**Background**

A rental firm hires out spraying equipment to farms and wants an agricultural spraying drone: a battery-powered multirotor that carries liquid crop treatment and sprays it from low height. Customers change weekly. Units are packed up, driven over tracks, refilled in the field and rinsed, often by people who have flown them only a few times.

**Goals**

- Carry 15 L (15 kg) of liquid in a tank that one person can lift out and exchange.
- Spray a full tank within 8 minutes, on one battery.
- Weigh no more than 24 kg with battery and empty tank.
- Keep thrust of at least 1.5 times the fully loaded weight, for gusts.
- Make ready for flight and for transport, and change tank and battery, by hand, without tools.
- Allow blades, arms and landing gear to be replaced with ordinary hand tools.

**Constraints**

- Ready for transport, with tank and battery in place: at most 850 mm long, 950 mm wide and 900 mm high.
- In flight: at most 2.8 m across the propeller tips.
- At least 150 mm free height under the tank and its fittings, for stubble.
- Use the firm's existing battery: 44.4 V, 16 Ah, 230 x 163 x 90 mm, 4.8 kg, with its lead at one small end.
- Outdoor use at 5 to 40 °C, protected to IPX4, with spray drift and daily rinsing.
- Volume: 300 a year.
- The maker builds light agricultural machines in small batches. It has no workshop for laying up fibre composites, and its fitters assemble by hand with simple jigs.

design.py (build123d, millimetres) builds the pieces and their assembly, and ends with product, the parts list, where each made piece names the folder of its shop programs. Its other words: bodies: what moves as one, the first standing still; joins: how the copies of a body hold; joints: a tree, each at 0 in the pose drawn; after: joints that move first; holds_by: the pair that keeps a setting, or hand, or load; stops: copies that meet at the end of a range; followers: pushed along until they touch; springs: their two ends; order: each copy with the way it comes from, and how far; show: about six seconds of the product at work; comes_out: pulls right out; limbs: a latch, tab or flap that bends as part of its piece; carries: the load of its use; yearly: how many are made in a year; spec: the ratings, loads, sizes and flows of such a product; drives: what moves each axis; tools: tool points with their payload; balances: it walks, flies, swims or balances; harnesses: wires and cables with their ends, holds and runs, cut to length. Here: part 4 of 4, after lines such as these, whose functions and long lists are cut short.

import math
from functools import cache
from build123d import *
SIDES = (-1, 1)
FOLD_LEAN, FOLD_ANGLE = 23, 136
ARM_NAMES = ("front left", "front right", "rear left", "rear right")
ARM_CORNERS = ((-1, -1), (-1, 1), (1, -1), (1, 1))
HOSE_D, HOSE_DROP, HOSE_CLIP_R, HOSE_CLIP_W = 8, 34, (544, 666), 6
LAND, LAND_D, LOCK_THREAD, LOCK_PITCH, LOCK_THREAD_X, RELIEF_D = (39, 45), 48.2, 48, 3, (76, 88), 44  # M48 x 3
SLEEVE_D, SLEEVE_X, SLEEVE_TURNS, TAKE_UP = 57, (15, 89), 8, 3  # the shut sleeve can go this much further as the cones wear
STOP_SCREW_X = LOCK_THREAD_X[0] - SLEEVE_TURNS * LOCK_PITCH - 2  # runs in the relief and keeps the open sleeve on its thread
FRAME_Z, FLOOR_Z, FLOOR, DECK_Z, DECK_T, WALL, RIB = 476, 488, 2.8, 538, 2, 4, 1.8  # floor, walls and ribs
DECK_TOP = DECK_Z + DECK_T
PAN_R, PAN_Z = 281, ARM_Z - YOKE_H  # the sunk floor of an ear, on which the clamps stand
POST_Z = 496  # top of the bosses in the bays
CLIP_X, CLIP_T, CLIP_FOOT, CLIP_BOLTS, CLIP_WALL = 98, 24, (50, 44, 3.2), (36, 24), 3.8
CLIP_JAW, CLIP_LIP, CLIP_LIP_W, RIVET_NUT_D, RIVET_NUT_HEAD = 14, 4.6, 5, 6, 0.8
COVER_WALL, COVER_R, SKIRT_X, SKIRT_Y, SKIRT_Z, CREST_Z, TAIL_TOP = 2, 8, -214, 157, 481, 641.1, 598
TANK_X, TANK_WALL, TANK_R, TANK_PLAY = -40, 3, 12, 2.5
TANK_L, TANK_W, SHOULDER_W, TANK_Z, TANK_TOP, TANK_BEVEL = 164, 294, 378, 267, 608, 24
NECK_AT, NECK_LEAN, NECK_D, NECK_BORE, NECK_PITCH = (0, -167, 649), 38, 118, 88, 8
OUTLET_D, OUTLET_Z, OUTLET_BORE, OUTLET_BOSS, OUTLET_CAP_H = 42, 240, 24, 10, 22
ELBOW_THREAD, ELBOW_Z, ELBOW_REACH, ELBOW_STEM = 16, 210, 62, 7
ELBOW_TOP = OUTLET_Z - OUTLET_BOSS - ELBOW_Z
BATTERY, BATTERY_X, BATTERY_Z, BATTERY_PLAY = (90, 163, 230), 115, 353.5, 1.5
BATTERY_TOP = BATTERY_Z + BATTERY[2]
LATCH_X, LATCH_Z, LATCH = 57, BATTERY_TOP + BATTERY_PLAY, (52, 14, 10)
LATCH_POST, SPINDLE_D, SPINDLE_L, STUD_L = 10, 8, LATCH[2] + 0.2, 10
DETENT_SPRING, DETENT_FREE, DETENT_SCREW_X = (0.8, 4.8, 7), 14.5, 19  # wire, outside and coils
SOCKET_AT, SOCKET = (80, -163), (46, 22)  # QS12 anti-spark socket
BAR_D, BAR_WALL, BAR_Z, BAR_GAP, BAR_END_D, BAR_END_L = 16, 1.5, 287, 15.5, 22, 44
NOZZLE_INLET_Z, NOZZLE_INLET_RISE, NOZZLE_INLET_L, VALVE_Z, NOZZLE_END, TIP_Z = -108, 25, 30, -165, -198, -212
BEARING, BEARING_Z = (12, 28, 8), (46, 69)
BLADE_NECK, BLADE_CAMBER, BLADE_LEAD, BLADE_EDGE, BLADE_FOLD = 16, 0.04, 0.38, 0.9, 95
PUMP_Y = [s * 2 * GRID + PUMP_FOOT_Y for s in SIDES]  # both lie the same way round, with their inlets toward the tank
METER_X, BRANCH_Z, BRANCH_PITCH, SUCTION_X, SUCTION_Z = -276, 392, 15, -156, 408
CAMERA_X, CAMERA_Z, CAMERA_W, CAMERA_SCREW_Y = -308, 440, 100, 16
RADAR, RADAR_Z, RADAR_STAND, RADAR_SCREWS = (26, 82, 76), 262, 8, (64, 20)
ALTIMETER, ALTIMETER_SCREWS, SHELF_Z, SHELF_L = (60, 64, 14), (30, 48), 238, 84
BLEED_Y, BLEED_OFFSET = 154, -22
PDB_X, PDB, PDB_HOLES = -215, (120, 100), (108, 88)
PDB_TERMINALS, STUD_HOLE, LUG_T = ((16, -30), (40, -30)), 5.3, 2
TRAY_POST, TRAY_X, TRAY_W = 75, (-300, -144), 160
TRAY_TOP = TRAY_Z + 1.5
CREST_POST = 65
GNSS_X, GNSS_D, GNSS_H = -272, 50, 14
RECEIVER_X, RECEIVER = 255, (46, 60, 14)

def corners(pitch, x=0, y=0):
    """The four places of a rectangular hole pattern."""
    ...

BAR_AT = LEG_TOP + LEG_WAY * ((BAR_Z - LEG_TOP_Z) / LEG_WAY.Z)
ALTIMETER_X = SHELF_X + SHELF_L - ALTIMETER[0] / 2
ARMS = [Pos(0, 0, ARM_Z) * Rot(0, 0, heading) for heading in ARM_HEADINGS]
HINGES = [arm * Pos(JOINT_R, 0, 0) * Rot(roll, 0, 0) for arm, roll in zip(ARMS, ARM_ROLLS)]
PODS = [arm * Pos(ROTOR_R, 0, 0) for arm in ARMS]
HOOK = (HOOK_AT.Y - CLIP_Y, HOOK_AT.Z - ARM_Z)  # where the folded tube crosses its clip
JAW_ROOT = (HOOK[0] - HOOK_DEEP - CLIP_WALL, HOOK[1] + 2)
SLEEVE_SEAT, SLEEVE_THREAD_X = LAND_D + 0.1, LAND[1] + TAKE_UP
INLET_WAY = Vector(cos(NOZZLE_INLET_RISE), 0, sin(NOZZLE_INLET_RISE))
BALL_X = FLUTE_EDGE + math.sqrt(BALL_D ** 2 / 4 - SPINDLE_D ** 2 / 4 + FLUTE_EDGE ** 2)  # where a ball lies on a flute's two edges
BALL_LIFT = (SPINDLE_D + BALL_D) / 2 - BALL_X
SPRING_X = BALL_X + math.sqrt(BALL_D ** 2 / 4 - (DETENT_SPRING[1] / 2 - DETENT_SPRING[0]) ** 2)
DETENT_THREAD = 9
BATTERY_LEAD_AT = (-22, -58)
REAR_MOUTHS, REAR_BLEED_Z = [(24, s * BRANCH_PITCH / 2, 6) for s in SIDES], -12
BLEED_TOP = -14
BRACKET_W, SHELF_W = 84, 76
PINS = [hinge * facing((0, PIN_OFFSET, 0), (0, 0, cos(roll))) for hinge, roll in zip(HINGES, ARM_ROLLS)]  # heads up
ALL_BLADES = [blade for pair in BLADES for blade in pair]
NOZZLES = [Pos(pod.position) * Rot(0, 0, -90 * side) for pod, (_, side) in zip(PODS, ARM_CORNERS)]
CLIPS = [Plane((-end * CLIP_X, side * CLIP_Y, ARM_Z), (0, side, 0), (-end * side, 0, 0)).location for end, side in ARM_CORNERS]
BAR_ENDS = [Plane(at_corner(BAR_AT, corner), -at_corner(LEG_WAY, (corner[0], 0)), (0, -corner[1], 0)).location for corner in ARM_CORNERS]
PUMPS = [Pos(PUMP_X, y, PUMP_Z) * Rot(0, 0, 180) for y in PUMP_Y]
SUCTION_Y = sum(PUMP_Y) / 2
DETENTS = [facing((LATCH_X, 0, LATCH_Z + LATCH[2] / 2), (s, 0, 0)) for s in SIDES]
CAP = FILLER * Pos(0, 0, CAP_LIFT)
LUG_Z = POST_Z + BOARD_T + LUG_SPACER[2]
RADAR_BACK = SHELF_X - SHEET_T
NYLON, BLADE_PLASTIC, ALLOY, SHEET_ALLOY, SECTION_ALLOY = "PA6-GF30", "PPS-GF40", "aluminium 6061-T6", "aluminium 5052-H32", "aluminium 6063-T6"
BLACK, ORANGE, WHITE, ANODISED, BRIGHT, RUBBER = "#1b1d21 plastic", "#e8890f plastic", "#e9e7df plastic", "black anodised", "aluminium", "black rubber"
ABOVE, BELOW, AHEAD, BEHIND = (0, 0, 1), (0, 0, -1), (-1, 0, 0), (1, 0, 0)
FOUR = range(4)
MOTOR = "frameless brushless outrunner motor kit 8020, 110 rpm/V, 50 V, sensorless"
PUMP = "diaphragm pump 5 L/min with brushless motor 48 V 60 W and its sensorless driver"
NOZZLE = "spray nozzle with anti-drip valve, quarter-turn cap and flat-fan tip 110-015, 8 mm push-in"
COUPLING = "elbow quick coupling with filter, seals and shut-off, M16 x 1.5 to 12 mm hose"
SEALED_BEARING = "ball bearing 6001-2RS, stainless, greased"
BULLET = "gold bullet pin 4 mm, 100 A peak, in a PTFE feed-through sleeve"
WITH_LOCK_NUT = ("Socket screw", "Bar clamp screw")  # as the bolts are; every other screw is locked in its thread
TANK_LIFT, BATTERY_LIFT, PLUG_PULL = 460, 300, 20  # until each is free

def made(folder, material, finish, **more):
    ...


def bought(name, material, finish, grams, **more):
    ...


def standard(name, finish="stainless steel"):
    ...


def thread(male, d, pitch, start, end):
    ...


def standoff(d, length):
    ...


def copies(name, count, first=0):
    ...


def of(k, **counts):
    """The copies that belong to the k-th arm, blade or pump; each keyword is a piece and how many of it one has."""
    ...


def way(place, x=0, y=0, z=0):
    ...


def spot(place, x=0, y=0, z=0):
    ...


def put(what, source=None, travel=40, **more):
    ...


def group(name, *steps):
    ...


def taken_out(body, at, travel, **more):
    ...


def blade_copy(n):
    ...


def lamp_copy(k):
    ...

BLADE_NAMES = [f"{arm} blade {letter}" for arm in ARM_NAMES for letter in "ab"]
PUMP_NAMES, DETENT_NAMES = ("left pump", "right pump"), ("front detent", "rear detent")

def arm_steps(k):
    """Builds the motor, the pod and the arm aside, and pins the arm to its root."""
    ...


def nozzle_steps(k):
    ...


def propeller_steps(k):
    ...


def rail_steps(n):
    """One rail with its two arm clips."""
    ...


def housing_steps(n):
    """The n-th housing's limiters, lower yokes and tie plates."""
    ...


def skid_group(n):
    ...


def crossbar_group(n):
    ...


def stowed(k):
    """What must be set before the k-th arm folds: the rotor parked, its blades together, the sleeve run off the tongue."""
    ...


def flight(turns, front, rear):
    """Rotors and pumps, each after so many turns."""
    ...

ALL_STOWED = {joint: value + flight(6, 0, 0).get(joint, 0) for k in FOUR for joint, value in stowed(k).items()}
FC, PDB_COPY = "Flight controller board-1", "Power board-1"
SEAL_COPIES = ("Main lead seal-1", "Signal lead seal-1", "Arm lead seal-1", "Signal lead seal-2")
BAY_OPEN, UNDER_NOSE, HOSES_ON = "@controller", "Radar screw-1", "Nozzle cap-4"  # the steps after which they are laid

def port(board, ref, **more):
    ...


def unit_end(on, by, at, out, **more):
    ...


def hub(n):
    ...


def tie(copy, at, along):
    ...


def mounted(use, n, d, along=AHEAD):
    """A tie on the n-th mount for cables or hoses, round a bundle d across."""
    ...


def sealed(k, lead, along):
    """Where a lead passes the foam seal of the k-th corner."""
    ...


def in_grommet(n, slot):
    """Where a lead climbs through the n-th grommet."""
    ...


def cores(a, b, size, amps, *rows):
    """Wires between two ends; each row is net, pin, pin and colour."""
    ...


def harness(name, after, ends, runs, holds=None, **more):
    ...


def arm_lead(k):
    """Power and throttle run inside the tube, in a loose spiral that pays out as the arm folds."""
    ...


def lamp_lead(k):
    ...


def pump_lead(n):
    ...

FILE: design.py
def sensor_lead(sensor, at, out, n, run, **holds):
    return harness(f"{sensor} lead", UNDER_NOSE, {"unit": unit_end(f"{sensor}-1", "lead", at, out), "hub": hub(n)}, [["unit", *run, "hub"]], holds,
                   cables=[{"kind": "4x0.14 twisted-pair cable", "d": 4, "from": "hub", "to": "unit",
                            "cores": [["+12V", "1", "1", "red", 0.5], ["CANH", "2", "2", "white", 0.05], ["CANL", "3", "3", "blue", 0.05], ["GND", "4", "4", "black", 0.5]]}])


def bay_lead(name, a, b, run, amps, *rows, holds=None):
    return harness(name, BAY_OPEN, {"a": a, "b": b}, [{"via": ["a", *run, "b"], "cover": "twisted"}], holds, wires=cores("a", "b", "AWG26", amps, *rows))


def along_right_rail(lead, d):
    return {"front seal": sealed(1, lead, BEHIND), "rear seal": sealed(3, lead, BEHIND), **{f"rail {n}": mounted("Cable", 6 + n, d, BEHIND) for n in (0, 1)}}


def hose(name, after, a, b, run, holds=None, d=HOSE_D, kind="white PU hose", finish=WHITE):
    return harness(name, after, {"a": a, "b": b}, [["a", *run, "b"]], holds, cables=[{"kind": kind, "d": d, "from": "a", "to": "b", "finish": finish}])


def arm_hose(k):
    """From the nozzle along the underside of the arm, and in a loose bight across the hinge."""
    arm, (rear, side) = ARMS[k], ARM_CORNERS[k]
    holds = {f"clip {n}": {"by": clip, "at": spot(arm, r, 0, -HOSE_DROP), "along": way(arm, x=-1)} for n, (clip, r) in enumerate(zip(of(k, Hose_clip=2), HOSE_CLIP_R))}
    run = [188, "clip 1", HOSE_CLIP_R[1] - HOSE_CLIP_R[0] + 0.5, "clip 0"]
    if rear > 0:
        holds |= {f"frame {n}": mounted("Hose", 3 * (k - 2) + n, HOSE_D) for n in range(3)}
        run += [318, spot(arm, 420, 0, -62), "frame 0", 163, "frame 1", 76, "frame 2", 290 if side < 0 else 375, (-130, side * 165, 435), (-165, side * 110, 392)]
        mouth = unit_end("Rear manifold-1", "fitting", spot(Pos(METER_X, PUMP_Y[0], BRANCH_Z), *REAR_MOUTHS[k - 2]), BEHIND)
    else:
        run += [700 if side < 0 else 560, (-320, side * 230, 410), (METER_X - 25, PUMP_Y[1] + side * 55, 350)]
        mouth = unit_end("Front manifold-1", "fitting", (METER_X - BRANCH_PITCH * (side < 0), PUMP_Y[1], BRANCH_Z), BELOW)
    inlet = unit_end(f"Nozzle body-{k + 1}", "fitting", spot(NOZZLES[k], *(INLET_WAY * NOZZLE_INLET_L + Vector(0, 0, NOZZLE_INLET_Z))), way(NOZZLES[k], *INLET_WAY))
    return hose(f"{ARM_NAMES[k]} hose", HOSES_ON, inlet, mouth, run, holds)


HEAVY = cores("a", "b", "AWG4", 110, ("VBAT", 1, 1, "red"), ("GND", 2, 2, "black"))
POLES_APART = {"row": BEHIND, "pitch": 20}
HARNESSES = [
    harness("battery lead", "Power plug-1",
            {"a": unit_end("Battery-1", "lead", (BATTERY_X + BATTERY_LEAD_AT[0], BATTERY_LEAD_AT[1], BATTERY_TOP + 8), ABOVE, **POLES_APART),
             "b": unit_end("Power plug-1", "solder", (*SOCKET_AT, DECK_TOP + 44), ABOVE, **POLES_APART)},
            [{"via": ["a", 185, (85, -108, 650), "b"], "cover": "braid"}], wires=HEAVY),
    harness("main lead", "@power",
            {"socket": unit_end("Power socket-1", "lead", (*SOCKET_AT, DECK_TOP - 8), BELOW, **POLES_APART),
             **{pole: port(PDB_COPY, f"J{n + 1}", by="ring M5", mm2=25, at=(PDB_X + x, y, LUG_Z), out=(0, -1, 0), row=ABOVE)
                for n, (pole, (x, y)) in enumerate(zip(("plus", "minus"), PDB_TERMINALS))}},
            [["socket", 80, "rail 0", 76, "rail 1", 76, "seal", 94, "fork"], ["fork", 63, "plus"], ["fork", 61, "minus"]],
            {"fork": {"at": (-185, -100, 507), "along": (0, 1, 0)}, "seal": sealed(0, "main", AHEAD), **{f"rail {n}": mounted("Cable", 2 + n, 17) for n in (0, 1)}},
            wires=cores("socket", "plus", "AWG4", 110, ("VBAT", 1, 1, "red")) + cores("socket", "minus", "AWG4", 110, ("GND", 2, 1, "black"))),
    *[lead for k in FOUR for lead in (arm_lead(k), lamp_lead(k))],
    *[pump_lead(n) for n in (0, 1)],
    bay_lead("controller supply", port(PDB_COPY, "J9"), port(FC, "J4", keyed="red sleeve"), [215, (-200, -17, 545), (-177, -92, 565)], 0.4, ("+12V", 1, 1, "red"), ("GND", 2, 2, "black"), ("V_BATTERY", 3, 3, "yellow")),
    bay_lead("hub supply", port(PDB_COPY, "J10"), hub(5), [80], 0.9, ("HUB_12V", 1, 1, "red"), ("GND", 2, 4, "black")),
    bay_lead("CAN lead", port(FC, "J5", keyed="blue sleeve"), hub(6), [195, (-260, 60, 580), (-315, 30, 560)], 0.05, ("CANH", 1, 2, "white"), ("CANL", 2, 3, "blue"), ("GND", 3, 4, "black")),
    bay_lead("satellite lead", port(FC, "J1"), unit_end("Satellite antenna-1", "lead", (GNSS_X, -GNSS_D / 2, TRAY_TOP + 4), (0, -1, 0)), [80], 0.1,
             ("+5V", 1, 1, "red"), ("GND", 2, 2, "black"), ("GNSS_TX", 3, 3, "white"), ("GNSS_RX", 4, 4, "green"), ("SCL", 5, 5, "yellow"), ("SDA", 6, 6, "blue")),
    bay_lead("radio lead", port(FC, "J8"), unit_end("Receiver-1", "lead", (RECEIVER_X, RECEIVER[1] / 2, FLOOR_Z + 7), (0, 1, 0)),
             [190, (-165, 100, 570), (-160, 135, 515), "front seal", 76, "rail 1", 76, "rail 0", 112, "rear seal", 205, (200, 110, 495)], 0.35,
             ("+5V", 1, 1, "red"), ("GND", 2, 2, "black"), ("RADIO_TX", 3, 3, "white"), ("RADIO_RX", 4, 4, "green"),
             holds=along_right_rail("radio", 3)),
    sensor_lead("Obstacle radar", (RADAR_BACK - RADAR_STAND - RADAR[0] / 2, -20, RADAR_Z + RADAR[2] / 2), ABOVE, 0, [230, (-320, -25, 335), (-330, -75, 390), (-308, -92, 450), "grommet", 95], grommet=in_grommet(0, 2)),
    sensor_lead("Height radar", (ALTIMETER_X, ALTIMETER[1] / 2, SHELF_Z - ALTIMETER[2] / 2), (0, 1, 0), 3, [115, "bar", 245, (-315, 125, 380), (-307, 93, 460), "grommet", 95],
                bar=tie("Crossbar-1", (-BAR_AT.X + BAR_D / 2 + 2.2, 95, BAR_Z), (0, 1, 0)), grommet=in_grommet(1, 1)),
    sensor_lead("Camera", (CAMERA_X - 8, -CAMERA_W / 2, CAMERA_Z), (0, -1, 0), 1, [66, "grommet", 110], grommet=in_grommet(0, 1)),
    harness("video lead", UNDER_NOSE,
            {"camera": unit_end("Camera-1", "lead", (CAMERA_X, BRACKET_W / 2 + 4, CAMERA_Z), BEHIND), "link": unit_end("Receiver-1", "SMA", (RECEIVER_X - RECEIVER[0] / 2, 15, FLOOR_Z + 7), AHEAD)},
            [["camera", 75, (-292, 56, 452), "grommet", 220, (-275, 112, 505), (-170, 132, 495), "front seal", 80, "rail 1", 76, "rail 0", 115, "rear seal", 200, (178, 115, 494), (182, 45, 494), "link"]],
            {"grommet": in_grommet(1, 2), **along_right_rail("video", 9.5)}, cables=[{"kind": "coax RG179", "d": 2.6, "from": "camera", "to": "link"}]),
    *[arm_hose(k) for k in FOUR],
    *[hose(f"{circuit.lower()} bleed hose", HOSES_ON, unit_end(f"{circuit} manifold-1", "fitting", mouth, BELOW),
           unit_end(f"Bleed valve-{n + 1}", "fitting", (BLEED_OFFSET - BAR_AT.X, SIDES[n] * BLEED_Y, BAR_Z + BLEED_TOP), ABOVE), [length])
      for n, (circuit, mouth, length) in enumerate((("Rear", (METER_X, PUMP_Y[0], BRANCH_Z + REAR_BLEED_Z), 180), ("Front", (METER_X + BRANCH_PITCH, PUMP_Y[1], BRANCH_Z), 155)))],
    hose("suction hose", "Outlet elbow-1", unit_end("Suction branch-1", "fitting", (SUCTION_X, SUCTION_Y, SUCTION_Z), BELOW), unit_end("Outlet elbow-1", "fitting", (TANK_X - ELBOW_REACH, 0, ELBOW_Z), AHEAD), [235],
         d=12, kind="clear PU hose", finish="clear"),
]

product = {
    "name": "Agricultural spraying quadcopter drone, 15 L",
    "yearly": 300,
    "pieces": {
        "Front housing": made("front_housing", NYLON, BLACK),
        "Rear housing": made("rear_housing", NYLON, BLACK),
        "Side rail": made("side_rail", SECTION_ALLOY, ANODISED),
        "Rail spacer": made("rail_spacer", SECTION_ALLOY, BRIGHT),
        "Deck": made("deck", SHEET_ALLOY, ANODISED),
        "Tie plate": made("tie_plate", ALLOY, ANODISED),
        "Root yoke": made("root_yoke", ALLOY, BRIGHT),
        "Arm clip": made("arm_clip", NYLON, BLACK),
        "Front cover": made("front_cover", "ASA", ORANGE),
        "Rear cover": made("rear_cover", "ASA", ORANGE),
        "Nose panel": made("nose_panel", "ASA", "#2b3036 plastic"),
        "Panel tape": made("panel_tape", "foam", "black foam"),
        "Front gasket": made("front_gasket", "foam", "black foam"),
        "Rear gasket": made("rear_gasket", "foam", "black foam"),
        **{f"{lead} lead seal": made(f"{lead.lower()}_lead_seal", "foam", "black foam") for lead in ("Main", "Arm", "Signal")},
        "Hinge root": made("hinge_root", ALLOY, ANODISED),
        "Arm socket": made("arm_socket", ALLOY, ANODISED, threads=[thread(True, LOCK_THREAD, LOCK_PITCH, (LOCK_THREAD_X[0], 0, 0), (LOCK_THREAD_X[1], 0, 0))]),
        "Lock sleeve": made("lock_sleeve", ALLOY, ANODISED, threads=[thread(False, LOCK_THREAD, LOCK_PITCH, (SLEEVE_THREAD_X, 0, 0), (SLEEVE_X[1], 0, 0)),
                                                                     thread(False, 4, 0.7, (STOP_SCREW_X, SLEEVE_D / 2, 0), (STOP_SCREW_X, LOCK_THREAD / 2, 0))]),
        "Arm tube": made("arm_tube", "aluminium 7075-T6", ANODISED),
        "Cable bush": made("cable_bush", "rubber EPDM", RUBBER),
        "Hose clip": made("hose_clip", "TPU", RUBBER),
        "Pod clamp": made("pod_clamp", SECTION_ALLOY, BRIGHT),
        "Pod floor": made("pod_floor", ALLOY, BRIGHT),
        "Motor mount": made("motor_mount", ALLOY, BRIGHT),
        "Thermal pad": made("thermal_pad", "silicone", "grey rubber"),
        "Lead grommet": made("lead_grommet", "silicone", RUBBER),
        "Pod gasket": made("pod_gasket", "silicone", RUBBER),
        "Lens seal": made("lens_seal", "foam", "black foam"),
        "Motor driver board": made("esc_board", "FR4", "green"),
        "Motor base": made("motor_base", ALLOY, BRIGHT),
        "Motor shaft": made("motor_shaft", "stainless steel 420", "stainless steel"),
        "Bearing spacer": made("bearing_spacer", ALLOY, BRIGHT),
        "Rotor bell": made("rotor_bell", ALLOY, BRIGHT),
        "Propeller hub": made("propeller_hub", ALLOY, BRIGHT),
        "Hub plate": made("hub_plate", ALLOY, BRIGHT),
        "Pivot sleeve": made("pivot_sleeve", "stainless steel 304", "stainless steel"),
        "Root bush": made("root_bush", ALLOY, BRIGHT),
        "Blade CW": made("blade_cw", BLADE_PLASTIC, "#2b3036 plastic"),
        "Blade CCW": made("blade_ccw", BLADE_PLASTIC, "#2b3036 plastic"),
        "Lamp lens": made("lamp_lens", "PC", "clear"),
        "Red lamp board": made("red_lamp_board", "FR4", "red"),
        "Green lamp board": made("green_lamp_board", "FR4", "green"),
        "Rod flange": made("rod_flange", ALLOY, BRIGHT),
        "Drop rod": made("drop_rod", SECTION_ALLOY, ANODISED),
        "Skid": made("skid", ALLOY, ANODISED),
        "Skid foot": made("skid_foot", "rubber EPDM", RUBBER),
        "Leg socket": made("leg_socket", NYLON, BLACK),
        "Crossbar": made("crossbar", SECTION_ALLOY, ANODISED),
        "Crossbar end": made("crossbar_end", NYLON, BLACK),
        "Tank": made("tank", "HDPE", WHITE),
        "Tank foot": made("tank_foot", "HDPE", BLACK),
        "Tank cap": made("tank_cap", "PP", BLACK),
        "Strainer": made("strainer", "PP", WHITE),
        "Cap seal": made("cap_seal", "foam", "black foam"),
        "Outlet cap": made("outlet_cap", "HDPE", WHITE),
        "Latch": made("latch", ALLOY, ANODISED, threads=[thread(False, 6, 1, *[(s * (LATCH[0] / 2 - deep), 0, LATCH[2] / 2) for deep in (0, DETENT_THREAD)]) for s in SIDES]),
        "Latch post": made("latch_post", "stainless steel 303", "stainless steel", threads=[thread(True, 5, 0.8, (0, 0, SPINDLE_L + 2), (0, 0, SPINDLE_L + STUD_L))]),
        "Detent spring": made("detent_spring", "stainless steel 304", "stainless steel"),
        "Battery cradle": made("battery_cradle", SHEET_ALLOY, ANODISED),
        "Battery pad": made("battery_pad", "rubber EPDM", RUBBER),
        "Pump pad": made("pump_pad", "rubber EPDM", RUBBER),
        "Camera bracket": made("camera_bracket", SHEET_ALLOY, ANODISED),
        "Radar bracket": made("radar_bracket", SHEET_ALLOY, ANODISED),
        "Power board": made("power_board", "FR4", "black"),
        "Damping pad": made("damping_pad", "foam", "black foam"),
        "Tray": made("tray", SHEET_ALLOY, ANODISED),
        "Controller case": made("controller_case", ALLOY, BRIGHT),
        "Controller lid": made("controller_lid", SHEET_ALLOY, BRIGHT),
        "Flight controller board": made("controller_board", "FR4", "green"),

        "Motor stator": bought(MOTOR, "electrical steel M270-35A", "copper", 500),
        "Motor rotor": bought(MOTOR, "steel", "blackened steel", 190),
        "Bearing outer ring": bought(SEALED_BEARING, "stainless steel 420", "stainless steel", 15),
        "Bearing inner ring": bought(SEALED_BEARING, "stainless steel 420", "stainless steel", 7),
        "Phase pin": bought(BULLET, "brass C360", "gold", 2.2),
        "Pin sleeve": bought(BULLET, "PTFE", "white plastic", 0.4),
        "Phase socket": bought("gold bullet socket 4 mm for circuit boards, 100 A peak", "brass C360", "gold", 0.9),
        "Battery": bought("lithium polymer battery 12S, 44.4 V 16 Ah, in a hard case with protection board, fuse and thermistor", "PC", "#23262b plastic", 4800),
        "Power socket": bought("QS12 anti-spark panel socket with AWG4 leads, 250 A, 400 A peak", "PA6", BLACK, 55),
        "Power plug": bought("QS12 anti-spark plug for AWG4, 250 A, 400 A peak", "PA6", BLACK, 55),
        "Pump": bought(PUMP, "PP", BLACK, 300),
        "Pump motor bell": bought(PUMP, "steel", ANODISED, 90),
        "Flow meter": bought("turbine flow meter 0.3 to 6 L/min, 12 V, 12 mm push-in", "acetal (POM)", BLACK, 35),
        "Suction branch": bought("push-in branch tee with two stem elbows, 12 mm", "acetal (POM)", BLACK, 50),
        "Front manifold": bought("push-in manifold, 12 mm stem to 3 x 8 mm", "acetal (POM)", BLACK, 22),
        "Rear manifold": bought("push-in elbow manifold, 12 mm stem to 3 x 8 mm", "acetal (POM)", BLACK, 20),
        "Outlet elbow": bought(COUPLING, "acetal (POM)", BLACK, 24),
        "Outlet socket": bought(COUPLING, "acetal (POM)", BLACK, 6, threads=[thread(True, ELBOW_THREAD, 1.5, (0, 0, ELBOW_TOP), (0, 0, ELBOW_TOP + 9))]),
        "Bleed valve": bought("push-in bleed valve 8 mm, with tube clip", "acetal (POM)", "#1c2a44 plastic", 22),
        "Nozzle body": bought(NOZZLE, "PA6", BLACK, 48),
        "Nozzle cap": bought(NOZZLE, "acetal (POM)", "#0f8a5f plastic", 8),
        "Spray tip": bought(NOZZLE, "acetal (POM)", "#0f8a5f plastic", 2),
        "Vent valve": bought("duckbill vent valve, snap-in for a 6 mm hole", "silicone", RUBBER, 1),
        "Camera": bought("camera, 105 degrees, with two floodlamps, 12 V 6 W, IP67", "PC", BLACK, 110, threads=[thread(False, 3, 0.5, (0, s * CAMERA_SCREW_Y, 0), (-8, s * CAMERA_SCREW_Y, 0)) for s in SIDES]),
        "Obstacle radar": bought("obstacle radar 24 GHz, 10 m, 12 V 2 W, IP67", "PC", "#2b3036 plastic", 80, threads=[thread(False, 3, 0.5, (0, y, z), (-8, y, z)) for y, z in corners(RADAR_SCREWS)]),
        "Height radar": bought("height radar 24 GHz, 0.3 to 15 m, 12 V 2 W, IP67", "PC", "#2b3036 plastic", 90, threads=[thread(False, 3, 0.5, (x, y, 0), (x, y, -8)) for x, y in corners(ALTIMETER_SCREWS)]),
        "Satellite antenna": bought("GNSS receiver with compass, 5 V, on adhesive pad", "ASA", "white plastic", 35),
        "CAN hub": bought("CAN hub, 8 ports, two of them with a pump output and a flow input, 12 V, on adhesive pad", "ABS", BLACK, 55),
        "Receiver": bought("radio and video link 2.4 GHz with built-in aerials, 5 V, on adhesive pad", "ABS", BLACK, 45),
        "Bar clamp": bought("tube clamp half, 16 mm", "PP", BLACK, 4),
        "Cable tie mount": bought("push-in cable tie mount 19 x 19, for a 5 mm hole", "PA6", BLACK, 0.8),
        "Hose tie mount": bought("adhesive cable tie mount 19 x 19", "PA6", BLACK, 0.7),
        "Grommet": bought("split rubber grommet for a 24 mm hole, with three ways of 2.5 to 6 mm", "rubber EPDM", RUBBER, 3),
        "Sealing washer": bought("rubber sealing washer 3 x 8 x 1", "rubber EPDM", RUBBER, 0.1),
        "Rivet nut": bought("blind rivet nut M4, flat head", SHEET_ALLOY, BRIGHT, 0.5, set=True, threads=[thread(False, 4, 0.7, (0, 0, RIVET_NUT_HEAD), (0, 0, -8))]),
        "Tube rivet": bought("closed-end countersunk blind rivet 3.2 x 9", SHEET_ALLOY, BRIGHT, 0.2, set=True),
        **{f"{name} limiter": bought(f"knurled compression limiter 5.5 x 8 x {top - FRAME_Z}", "brass C360", "brass", 0.22 * (top - FRAME_Z)) for name, top in (("Short", PAN_Z), ("Long", FLOOR_Z))},
        "Lug spacer": bought("tinned copper spacer 5.3 x 10 x 3", "copper", "tin", 1.5),
        "Hinge bush": bought("flanged polymer plain bearing 6 x 8 x 9", "acetal (POM)", "#55585c plastic", 0.4),
        "Hinge pin": bought("shoulder screw ISO 7379, 6 x 40", "stainless steel 304", "stainless steel", 13, threads=[thread(True, 5, 0.8, (0, 0, -40), (0, 0, -49.5))]),
        "Hinge washer": bought("spacer washer 6.4 x 12 x 2", "stainless steel 304", "stainless steel", 1.3),
        "Blade washer": bought("PTFE thrust washer 10.2 x 24 x 1.5", "PTFE", "white plastic", 1.1),
        "Shaft washer": bought("large washer DIN 9021, 5.3 x 15", "stainless steel 304", "stainless steel", 1.4),
        "Board spacer": bought("nylon spacer 3.2 x 6 x 2", "PA6", "white plastic", 0.1),
        "Pump spacer": bought("brass spacer 4.3 x 8 x 3", "brass C360", "brass", 0.9),
        "Lid spacer": bought("nylon spacer 3.2 x 6 x 8", "PA6", "white plastic", 0.2),
        "Tube nut": bought("bond-in threaded tube end M5, for a 13 mm bore", ALLOY, BRIGHT, 4, threads=[thread(False, 5, 0.8, (0, 0, 0), (0, 0, 12))]),
        "Crest standoff": standoff(3, CREST_POST),
        "Tail standoff": standoff(3, TAIL_TOP - COVER_WALL - POST_Z),
        "Tray standoff": standoff(3, TRAY_POST),
        "Sleeve ring": standard("ORING 44x2", RUBBER),
        "Spigot ring": standard("ORING 36x1.5", RUBBER),
        "Detent ball": standard("BALL 5"),
        "Terminal stud": bought("broaching stud for circuit boards M5 x 14, tinned", "phosphor bronze", "tin", 3, threads=[thread(True, 5, 0.8, (0, 0, 2), (0, 0, 14))]),
        "Post insert": standard("INSERT M3x5", "brass"),
        "Lug insert": standard("INSERT M4x8", "brass"),
        **{name: standard(size + " with locking patch" * (name.endswith("screw") and name not in WITH_LOCK_NUT)) for size, names in {
            "ISO4762 M3x10": ("Floor screw", "Flange screw", "Socket screw"),
            "ISO4762 M4x10": ("Leg screw", "Bracket screw"),
            "ISO4762 M4x14": ("Pump screw", "Clip screw"),
            "ISO4762 M4x18": ("Clamp screw",),
            "ISO4762 M4x35": ("Motor screw", "Bar clamp screw"),
            "ISO4762 M5x8": ("Yoke screw",),
            "ISO4762 M5x14": ("Clocking screw",),
            "ISO4762 M5x18": ("Plate screw",),
            "ISO4762 M5x22": ("Post screw",),
            "ISO4762 M5x70": ("Frame screw",),
            "ISO4026 M4x6": ("Sleeve stop screw",),
            "ISO4026 M6x6": ("Detent screw",),
            "ISO7380 M3x8": ("Board screw", "Cover screw", "Lens screw", "Camera screw", "Radar screw", "Shelf screw", "Tray screw"),
            "ISO7380 M3x16": ("Lid screw",),
            "ISO7380 M4x6": ("Key screw",),
            "ISO7380 M4x25": ("Hub screw",),
            "ISO7380 M4x40": ("Leg bolt",),
            "ISO7380 M5x10": ("Shaft screw with thread lock",),
            "ISO7380 M5x40": ("Crossbar screw",),
            "ISO7380 M6x25": ("Blade bolt",),
            "ISO7089 M4": ("Leg washer",),
            "ISO7089 M5": ("Frame washer", "Latch washer"),
            "ISO10511 M3": ("Crest nut", "Socket nut"),
            "ISO10511 M4": ("Leg nut", "Bar clamp nut"),
            "ISO10511 M5": ("Hinge nut", "Terminal nut", "Latch nut"),
            "ISO10511 M6": ("Blade nut",)}.items() for name in names},
    },
    "bodies": {
        "frame": ["Front housing-1"],
        **{f"{ARM_NAMES[k]} arm": [lamp_copy(k), *of(
            k, Arm_socket=1, Hinge_bush=2, Sleeve_ring=1, Arm_tube=1, Tube_rivet=2, Cable_bush=1, Hose_clip=2, Pod_clamp=1, Clamp_screw=3, Key_screw=4, Pod_floor=1, Thermal_pad=1, Board_spacer=4, Motor_driver_board=1, Board_screw=4,
            Phase_socket=3, Pod_gasket=1, Motor_mount=1, Spigot_ring=1, Lead_grommet=1, Floor_screw=2, Motor_screw=4, Motor_base=1, Phase_pin=3, Pin_sleeve=3, Motor_stator=1, Bearing_outer_ring=2,
            Lens_seal=1, Lamp_lens=1, Lens_screw=2,
            Rod_flange=1, Flange_screw=4, Drop_rod=1, Nozzle_body=1, Spray_tip=1, Nozzle_cap=1)] for k in FOUR},
        **{f"{ARM_NAMES[k]} sleeve": of(k, Lock_sleeve=1, Sleeve_stop_screw=1) for k in FOUR},
        **{f"{ARM_NAMES[k]} rotor": of(k, Rotor_bell=1, Motor_rotor=1, Motor_shaft=1, Bearing_inner_ring=2, Bearing_spacer=1, Shaft_washer=1, Shaft_screw_with_thread_lock=1, Propeller_hub=1, Hub_plate=1, Hub_screw=4,
                                       Pivot_sleeve=2, Blade_washer=4, Blade_bolt=2, Blade_nut=2) for k in FOUR},
        **{name: [blade_copy(n), *of(n, Root_bush=1)] for n, name in enumerate(BLADE_NAMES)},
        **{name: of(n, Pump_motor_bell=1) for n, name in enumerate(PUMP_NAMES)},
        "latch": ["Latch-1", *copies("Detent spring", 2), *copies("Detent screw", 2)],
        **{name: of(n, Detent_ball=1) for n, name in enumerate(DETENT_NAMES)},
        "battery": ["Battery-1"],
        "power plug": ["Power plug-1"],  # its contact springs hold it, and it leaves with the battery on its lead
        "tank": ["Tank-1", *copies("Tank foot", 4), "Outlet cap-1", "Outlet socket-1", "Outlet elbow-1", "Strainer-1"],  # the elbow is uncoupled first and stays on its hose
        "tank cap": ["Tank cap-1", "Cap seal-1", "Vent valve-1"],
    },
    "joins": [
        # the knurled inserts are melted in, and drawn at the size of their holes
        *[[insert, "Front housing-1", "press"] for insert in copies("Post insert", 4) + copies("Lug insert", 10)],
        *[[insert, "Rear housing-1", "press"] for insert in copies("Post insert", 4, 4) + copies("Lug insert", 4, 10)],
        *[[limiter, host, "press"] for n, host in enumerate(("Front housing-1", "Rear housing-1")) for limiter in of(n, Short_limiter=12) + copies("Long limiter", 4 + n, 4 * n)],
        *[[*of(k, **{a: 1, b: 1}), how] for k in FOUR for a, b, how in (
            ("Arm_tube", "Arm_socket", "glue"), ("Pod_clamp", "Arm_tube", "clamp"), ("Motor_stator", "Motor_base", "glue"),
            ("Motor_rotor", "Rotor_bell", "glue"), ("Motor_shaft", "Rotor_bell", "press"), ("Drop_rod", "Rod_flange", "glue"), ("Nozzle_body", "Drop_rod", "glue"),
            ("Thermal_pad", "Pod_floor", "glue"), ("Lead_grommet", "Motor_mount", "glue"), ("Cable_bush", "Arm_tube", "press"))],  # pad and grommet are self-adhesive
        *[[copy, f"{host}-{k + 1}", "press"] for k in FOUR for piece, host in (
            ("Hinge_bush", "Arm socket"), ("Hose_clip", "Arm tube"), ("Bearing_outer_ring", "Motor base")) for copy in of(k, **{piece: 2})],  # the clips are stretched on
        *[[copy, f"{host}-{k + 1}", how] for k in FOUR for piece, host, how in (
            ("Phase_socket", "Motor driver board", "solder"), ("Phase_pin", "Motor stator", "solder"), ("Pin_sleeve", "Motor base", "press")) for copy in of(k, **{piece: 3})],
        *[[rivet, f"Arm tube-{k + 1}", "stake"] for k in FOUR for rivet in of(k, Tube_rivet=2)],  # drawn up with a rivet tool
        *[[blade_copy(n), *of(n, Root_bush=1), "overmould"] for n in range(8)],
        *[[lamp_copy(k), f"Lamp lens-{k + 1}", "glue"] for k in FOUR],
        *[[f"Skid foot-{k + 1}", f"Skid-{k % 2 + 1}", "press"] for k in FOUR],  # soaped and pushed along the tube
        *[[f"Tube nut-{k + 1}", f"Crossbar-{k // 2 + 1}", "glue"] for k in FOUR],
        *[[mount, f"Side rail-{n + 1}", "snap"] for n in (0, 1) for mount in of(n, Cable_tie_mount=4)],
        *[[mount, host, "glue"] for n in (0, 1) for mount, host in zip(of(n, Hose_tie_mount=3), (f"Tie plate-{n + 3}", f"Side rail-{n + 1}", f"Side rail-{n + 1}"))],
        *[[nut, f"Side rail-{k % 2 + 1}", "stake"] for k in FOUR for nut in of(k, Rivet_nut=4)],  # drawn up with a rivet tool
        *[[copy, "Power board-1", "press"] for copy in copies("Terminal stud", 2)],  # knurled, drawn at the hole's size
        *[[copy, "Tank-1", "weld"] for copy in (*copies("Tank foot", 4), "Outlet cap-1")],  # spin welds, drawn without their melt
        ["Cap seal-1", "Tank cap-1", "press"], ["Strainer-1", "Tank-1", "rests"],
        ["Panel tape-1", "Front cover-1", "glue"], ["Nose panel-1", "Panel tape-1", "glue"],
        ["Front gasket-1", "Deck-1", "glue"], ["Rear gasket-1", "Deck-1", "glue"], ["Battery pad-1", "Battery cradle-1", "glue"],
        ["Damping pad-1", "Tray-1", "glue"], ["Controller case-1", "Damping pad-1", "glue"], ["Satellite antenna-1", "Tray-1", "glue"],
        *[[seal, f"{'Rear' if end > 0 else 'Front'} housing-1", "glue"] for seal, (end, _) in zip(SEAL_COPIES, ARM_CORNERS)],
        ["CAN hub-1", "Front housing-1", "glue"], ["Receiver-1", "Rear housing-1", "glue"],
        # push-in stems, each held by a toothed collet and sealed by an O-ring
        ["Suction branch-1", "Pump-1", "press"], ["Suction branch-1", "Pump-2", "press"], ["Flow meter-1", "Pump-1", "press"], ["Flow meter-2", "Pump-2", "press"],
        ["Rear manifold-1", "Flow meter-1", "press"], ["Front manifold-1", "Flow meter-2", "press"],
        *[[valve, "Crossbar-1", "clamp"] for valve in copies("Bleed valve", 2)],
    ],
    "joints": [
        *[{"name": f"{name} fold", "type": "hinge", "on": "frame", "moves": f"{name} arm", "at": tuple(PINS[k].position), "axis": way(HINGES[k], z=1), "range": [0, FOLD_ANGLE],
           "after": stowed(k), "holds_by": of(k, Lock_sleeve=1, Hinge_root=1)} for k, name in enumerate(ARM_NAMES)],  # when folded, its clip holds it
        *[{"name": f"{name} sleeve", "type": "screw", "on": f"{name} arm", "moves": f"{name} sleeve", "at": tuple(HINGES[k].position), "axis": way(HINGES[k], x=1), "pitch": LOCK_PITCH,
           "range": [0, 360 * SLEEVE_TURNS]} for k, name in enumerate(ARM_NAMES)],
        *[{"name": f"{name} rotor", "type": "hinge", "on": f"{name} arm", "moves": f"{name} rotor", "at": tuple((PODS[k] * Pos(0, 0, BEARING_Z[1])).position), "axis": ABOVE} for k, name in enumerate(ARM_NAMES)],
        *[{"name": name, "type": "hinge", "on": f"{ARM_NAMES[n // 2]} rotor", "moves": name, "at": tuple(ALL_BLADES[n].position), "axis": ABOVE, "range": [-BLADE_FOLD, BLADE_FOLD],
           "holds_by": [f"Blade washer-{2 * n + 2}", blade_copy(n)]} for n, name in enumerate(BLADE_NAMES)],
        *[{"name": name, "type": "hinge", "on": "frame", "moves": name, "at": tuple(PUMPS[n].position), "axis": way(PUMPS[n], y=1)} for n, name in enumerate(PUMP_NAMES)],
        {"name": "latch", "type": "hinge", "on": "frame", "moves": "latch", "at": (LATCH_X, 0, LATCH_Z), "axis": ABOVE, "holds_by": ["Detent ball-1", "Latch post-1"]},
        *[{"name": name, "type": "slide", "on": "latch", "moves": name, "at": spot(DETENTS[n], z=BALL_X), "axis": way(DETENTS[n], z=1), "range": [0, round(BALL_LIFT, 1)]} for n, name in enumerate(DETENT_NAMES)],
        # battery and tank lift out once they are unplugged and the latch is turned aside
        taken_out("power plug", (*SOCKET_AT, DECK_TOP), PLUG_PULL),
        taken_out("battery", (BATTERY_X, 0, DECK_TOP), BATTERY_LIFT, after={"latch": 90}),
        taken_out("tank", (TANK_X, 0, DECK_TOP), TANK_LIFT, after={"latch": 90}),
        {"name": "tank cap", "type": "screw", "on": "tank", "moves": "tank cap", "at": tuple(CAP.position), "axis": way(CAP, z=1), "pitch": NECK_PITCH, "range": [0, 720], "comes_out": True},
    ],
    "stops": [stop for k, name in enumerate(ARM_NAMES) for stop in (
        {"joint": f"{name} fold", "at": 0, "between": of(k, Arm_socket=1, Hinge_root=1)},
        {"joint": f"{name} fold", "at": FOLD_ANGLE, "between": of(k, Arm_tube=1, Arm_clip=1)},
        {"joint": f"{name} sleeve", "at": 0, "between": of(k, Lock_sleeve=1, Hinge_root=1)},
        {"joint": f"{name} sleeve", "at": 360 * SLEEVE_TURNS, "between": of(k, Sleeve_stop_screw=1, Arm_socket=1)})],
    "limbs": [{"name": f"{name} clip jaw", "of": f"Arm clip-{k + 1}", "box": [(0, JAW_ROOT[1], -CLIP_T), (2 * HOOK[0], 2 * HOOK[1], CLIP_T)],
               "at": spot(CLIPS[k], *JAW_ROOT), "axis": way(CLIPS[k], z=1), "range": [0, 7.2]} for k, name in enumerate(ARM_NAMES)],
    "followers": [{"joint": f"{name} clip jaw", "between": of(k, Arm_clip=1, Arm_tube=1), "toward": -1} for k, name in enumerate(ARM_NAMES)]
    + [{"joint": name, "between": [f"Detent ball-{n + 1}", "Latch post-1"], "toward": -1} for n, name in enumerate(DETENT_NAMES)],
    "springs": [{"copy": f"Detent spring-{n + 1}", "from": [name, spot(DETENTS[n], z=SPRING_X)], "to": ["latch", spot(DETENTS[n], z=DETENT_SCREW_X)]} for n, name in enumerate(DETENT_NAMES)],
    "drives": [
        *[{"joint": f"{name} rotor", "by": of(k, Motor_stator=1, Motor_rotor=1), "rated": 4, "peak": 8, "speed": 4200 * 6, "brake": False} for k, name in enumerate(ARM_NAMES)],
        *[{"joint": name, "by": of(n, Pump=1, Pump_motor_bell=1), "rated": 0.15, "peak": 0.4, "speed": 3000 * 6, "brake": False} for n, name in enumerate(PUMP_NAMES)],
    ],
    "tools": [{"on": "Tank-1", "at": (TANK_X, 0, TANK_Z + 180), "payload_kg": 15}],
    "balances": True,
    "order": [
        put("Front housing-1"), put(copies("Post insert", 4), ABOVE, 55), put(copies("Lug insert", 10), BELOW, 15), *housing_steps(0),
        group("tail", put("Rear housing-1"), put(copies("Post insert", 4, 4), ABOVE, 55), put(copies("Lug insert", 4, 10), BELOW, 15), *housing_steps(1)), put("@tail", BEHIND),
        *rail_steps(0), *rail_steps(1), put(copies("Rail spacer", 8), ABOVE, 55),
        put(copies("Hinge root", 4), ABOVE, 65), put(copies("Root yoke", 8, 8), ABOVE),
        group("deck", put("Deck-1"), put("Power socket-1", ABOVE, 15), put(copies("Socket screw", 2), ABOVE, 25), put(copies("Socket nut", 2), BELOW, 15)),
        put("@deck", ABOVE, 130), put(copies("Clocking screw", 4) + copies("Yoke screw", 4), ABOVE, 20), put(copies("Frame washer", 24), ABOVE, 10), put(copies("Frame screw", 24), ABOVE, 75),
        put("Latch post-1", ABOVE, 65), put(["Latch washer-1", *copies("Hose tie mount", 6)], BELOW, 15), put("Post screw-1", BELOW, 30),
        group("power", put("Power board-1"), put(copies("Terminal stud", 2), BELOW, 20), put(copies("Lug spacer", 2), ABOVE, 20)),
        put("@power", ABOVE, 55), put(copies("Terminal nut", 2), ABOVE, 55), put(copies("Tray standoff", 4), ABOVE, 55), put(["CAN hub-1", "Receiver-1"], ABOVE, 60),
        group("controller", put("Controller case-1"), put("Flight controller board-1", ABOVE, 20), put(copies("Lid spacer", 4), ABOVE, 15), put("Controller lid-1", ABOVE, 10), put(copies("Lid screw", 4), ABOVE, 20)),
        group("tray", put("Tray-1"), put(copies("Crest standoff", 4), ABOVE, 10), put(copies("Crest nut", 4), BELOW, 10)),
        put("@tray", ABOVE, 20), put(copies("Tray screw", 4), ABOVE, 80), put(["Damping pad-1", "Satellite antenna-1"], ABOVE, 70), put("@controller", ABOVE, 70),
        put(["Battery cradle-1", "Camera bracket-1"], BELOW), put(copies("Bracket screw", 6), BELOW), put("Battery pad-1", ABOVE, 240),
        put("Camera-1", AHEAD, 60), put(copies("Camera screw", 2), BEHIND, 15),
        put(copies("Pump pad", 2), BELOW), put(copies("Pump spacer", 8), BELOW), *[put(of(n, Pump=1, Pump_motor_bell=1), BELOW, 70) for n in (0, 1)], put(copies("Pump screw", 8), BELOW, 80),
        put("Suction branch-1", BEHIND, 15), put(copies("Flow meter", 2), path=[(-13, 0, 0), (0, 0, -60)]), put(["Rear manifold-1", "Front manifold-1"], BELOW, 25),
        skid_group(0), skid_group(1), crossbar_group(0), crossbar_group(1),

        group("landing gear", put("@skid 1"), put("@crossbar 1", (0, 1, 0), 15), put("@crossbar 2", (0, 1, 0), 15), put("@skid 2", (0, 1, 0), 70),
              *[put(of(k, Crossbar_screw=1), way(BAR_ENDS[k], z=-1), 45) for k in FOUR]),
        put("@landing gear", BELOW, 130), put(copies("Leg washer", 16), BELOW, 5), put(copies("Leg screw", 16), BELOW, 15),
        group("radar shelf", put("Radar bracket-1"), put("Height radar-1", BELOW, 10), put(copies("Shelf screw", 4), ABOVE, 80)),
        put(copies("Bar clamp", 2), BEHIND, 15), put(copies("Bar clamp", 2, 2), AHEAD, 15), put("@radar shelf", AHEAD, 100),
        put(copies("Bar clamp screw", 4), AHEAD), put(copies("Bar clamp nut", 4), BEHIND, 15), put("Obstacle radar-1", AHEAD, 15), put(copies("Radar screw", 4), BEHIND, 15),
        *[step for k in FOUR for step in arm_steps(k)],
        *[step for k in FOUR for step in nozzle_steps(k)],
        put(copies("Grommet", 2), BELOW, 8), *[put(seal, (-end, 0, 0), 8) for seal, (end, _) in zip(SEAL_COPIES, ARM_CORNERS)],
        put(["Front gasket-1", "Rear gasket-1", *copies("Tail standoff", 4)], ABOVE, 120),
        group("nose", put("Front cover-1"), put("Panel tape-1", AHEAD, 10), put("Nose panel-1", AHEAD, 10)),
        put("@nose", ABOVE, 170), put("Rear cover-1", ABOVE, 70), put(copies("Sealing washer", 8), ABOVE, 10), put(copies("Cover screw", 8), ABOVE, 15),
        *[step for k in FOUR for step in propeller_steps(k)],
        group("cap", put("Tank cap-1"), put("Vent valve-1", way(CAP, z=1), 15), put("Cap seal-1", way(CAP, z=-1))),
        group("tank", put("Tank-1"), put(copies("Tank foot", 4), BELOW), put("Outlet cap-1", BELOW), put("Outlet socket-1", BELOW), put("Strainer-1", way(CAP, z=1)),
              put("@cap", way(CAP, z=1), 24, lead=NECK_PITCH, at=spot(CAP))),
        group("latch", put("Latch-1"), *[put(of(n, **{piece: 1}), (s, 0, 0), 30) for piece in ("Detent_ball", "Detent_spring", "Detent_screw") for n, s in enumerate(SIDES)]),
        put("@tank", ABOVE, TANK_LIFT), put("Outlet elbow-1", BELOW, PLUG_PULL), put("Battery-1", ABOVE, BATTERY_LIFT), put("Power plug-1", ABOVE, PLUG_PULL),
        put("@latch", ABOVE), put("Latch washer-2", ABOVE), put("Latch nut-1", ABOVE),
    ],
    "show": [
        {"light": True, "seconds": 0.3},
        {"move": flight(3, 3, 0), "seconds": 1.5, "steady": True},  # flying forward, the front nozzles spray
        {"move": flight(6, 3, 3), "seconds": 1.5, "steady": True},  # flying back, the rear nozzles spray
        {"move": {joint: value for joint, value in ALL_STOWED.items() if "rotor" in joint}, "seconds": 0.6},
        {"move": {joint: value for joint, value in ALL_STOWED.items() if "rotor" not in joint}, "seconds": 1},
        {"move": {f"{name} fold": FOLD_ANGLE for name in ARM_NAMES[2:]}, "seconds": 1.2},
        {"move": {f"{name} fold": FOLD_ANGLE for name in ARM_NAMES[:2]}, "seconds": 1.2},
    ],
    "harnesses": HARNESSES,
    "carries": [{"on": ["Tank-1"], "newtons": 147}],
    "spec": {"grams": 27000, "size": [None, None, 690], "volts": 44.4, "watts": 4800, "ip": 4, "rpm": 2900, "use": "outdoor", "celsius": [5, 40],
             "flows": [{"of": "water", "bar": 3, "in": spot(PUMPS[k < 2]), "out": spot(NOZZLES[k], z=TIP_Z + 2.5), "bore": 1} for k in FOUR]
             + [{"of": "water", "bar": 0.04, "in": (TANK_X, 0, OUTLET_Z - 5), "out": spot(pump), "bore": 3} for pump in PUMPS]},
}
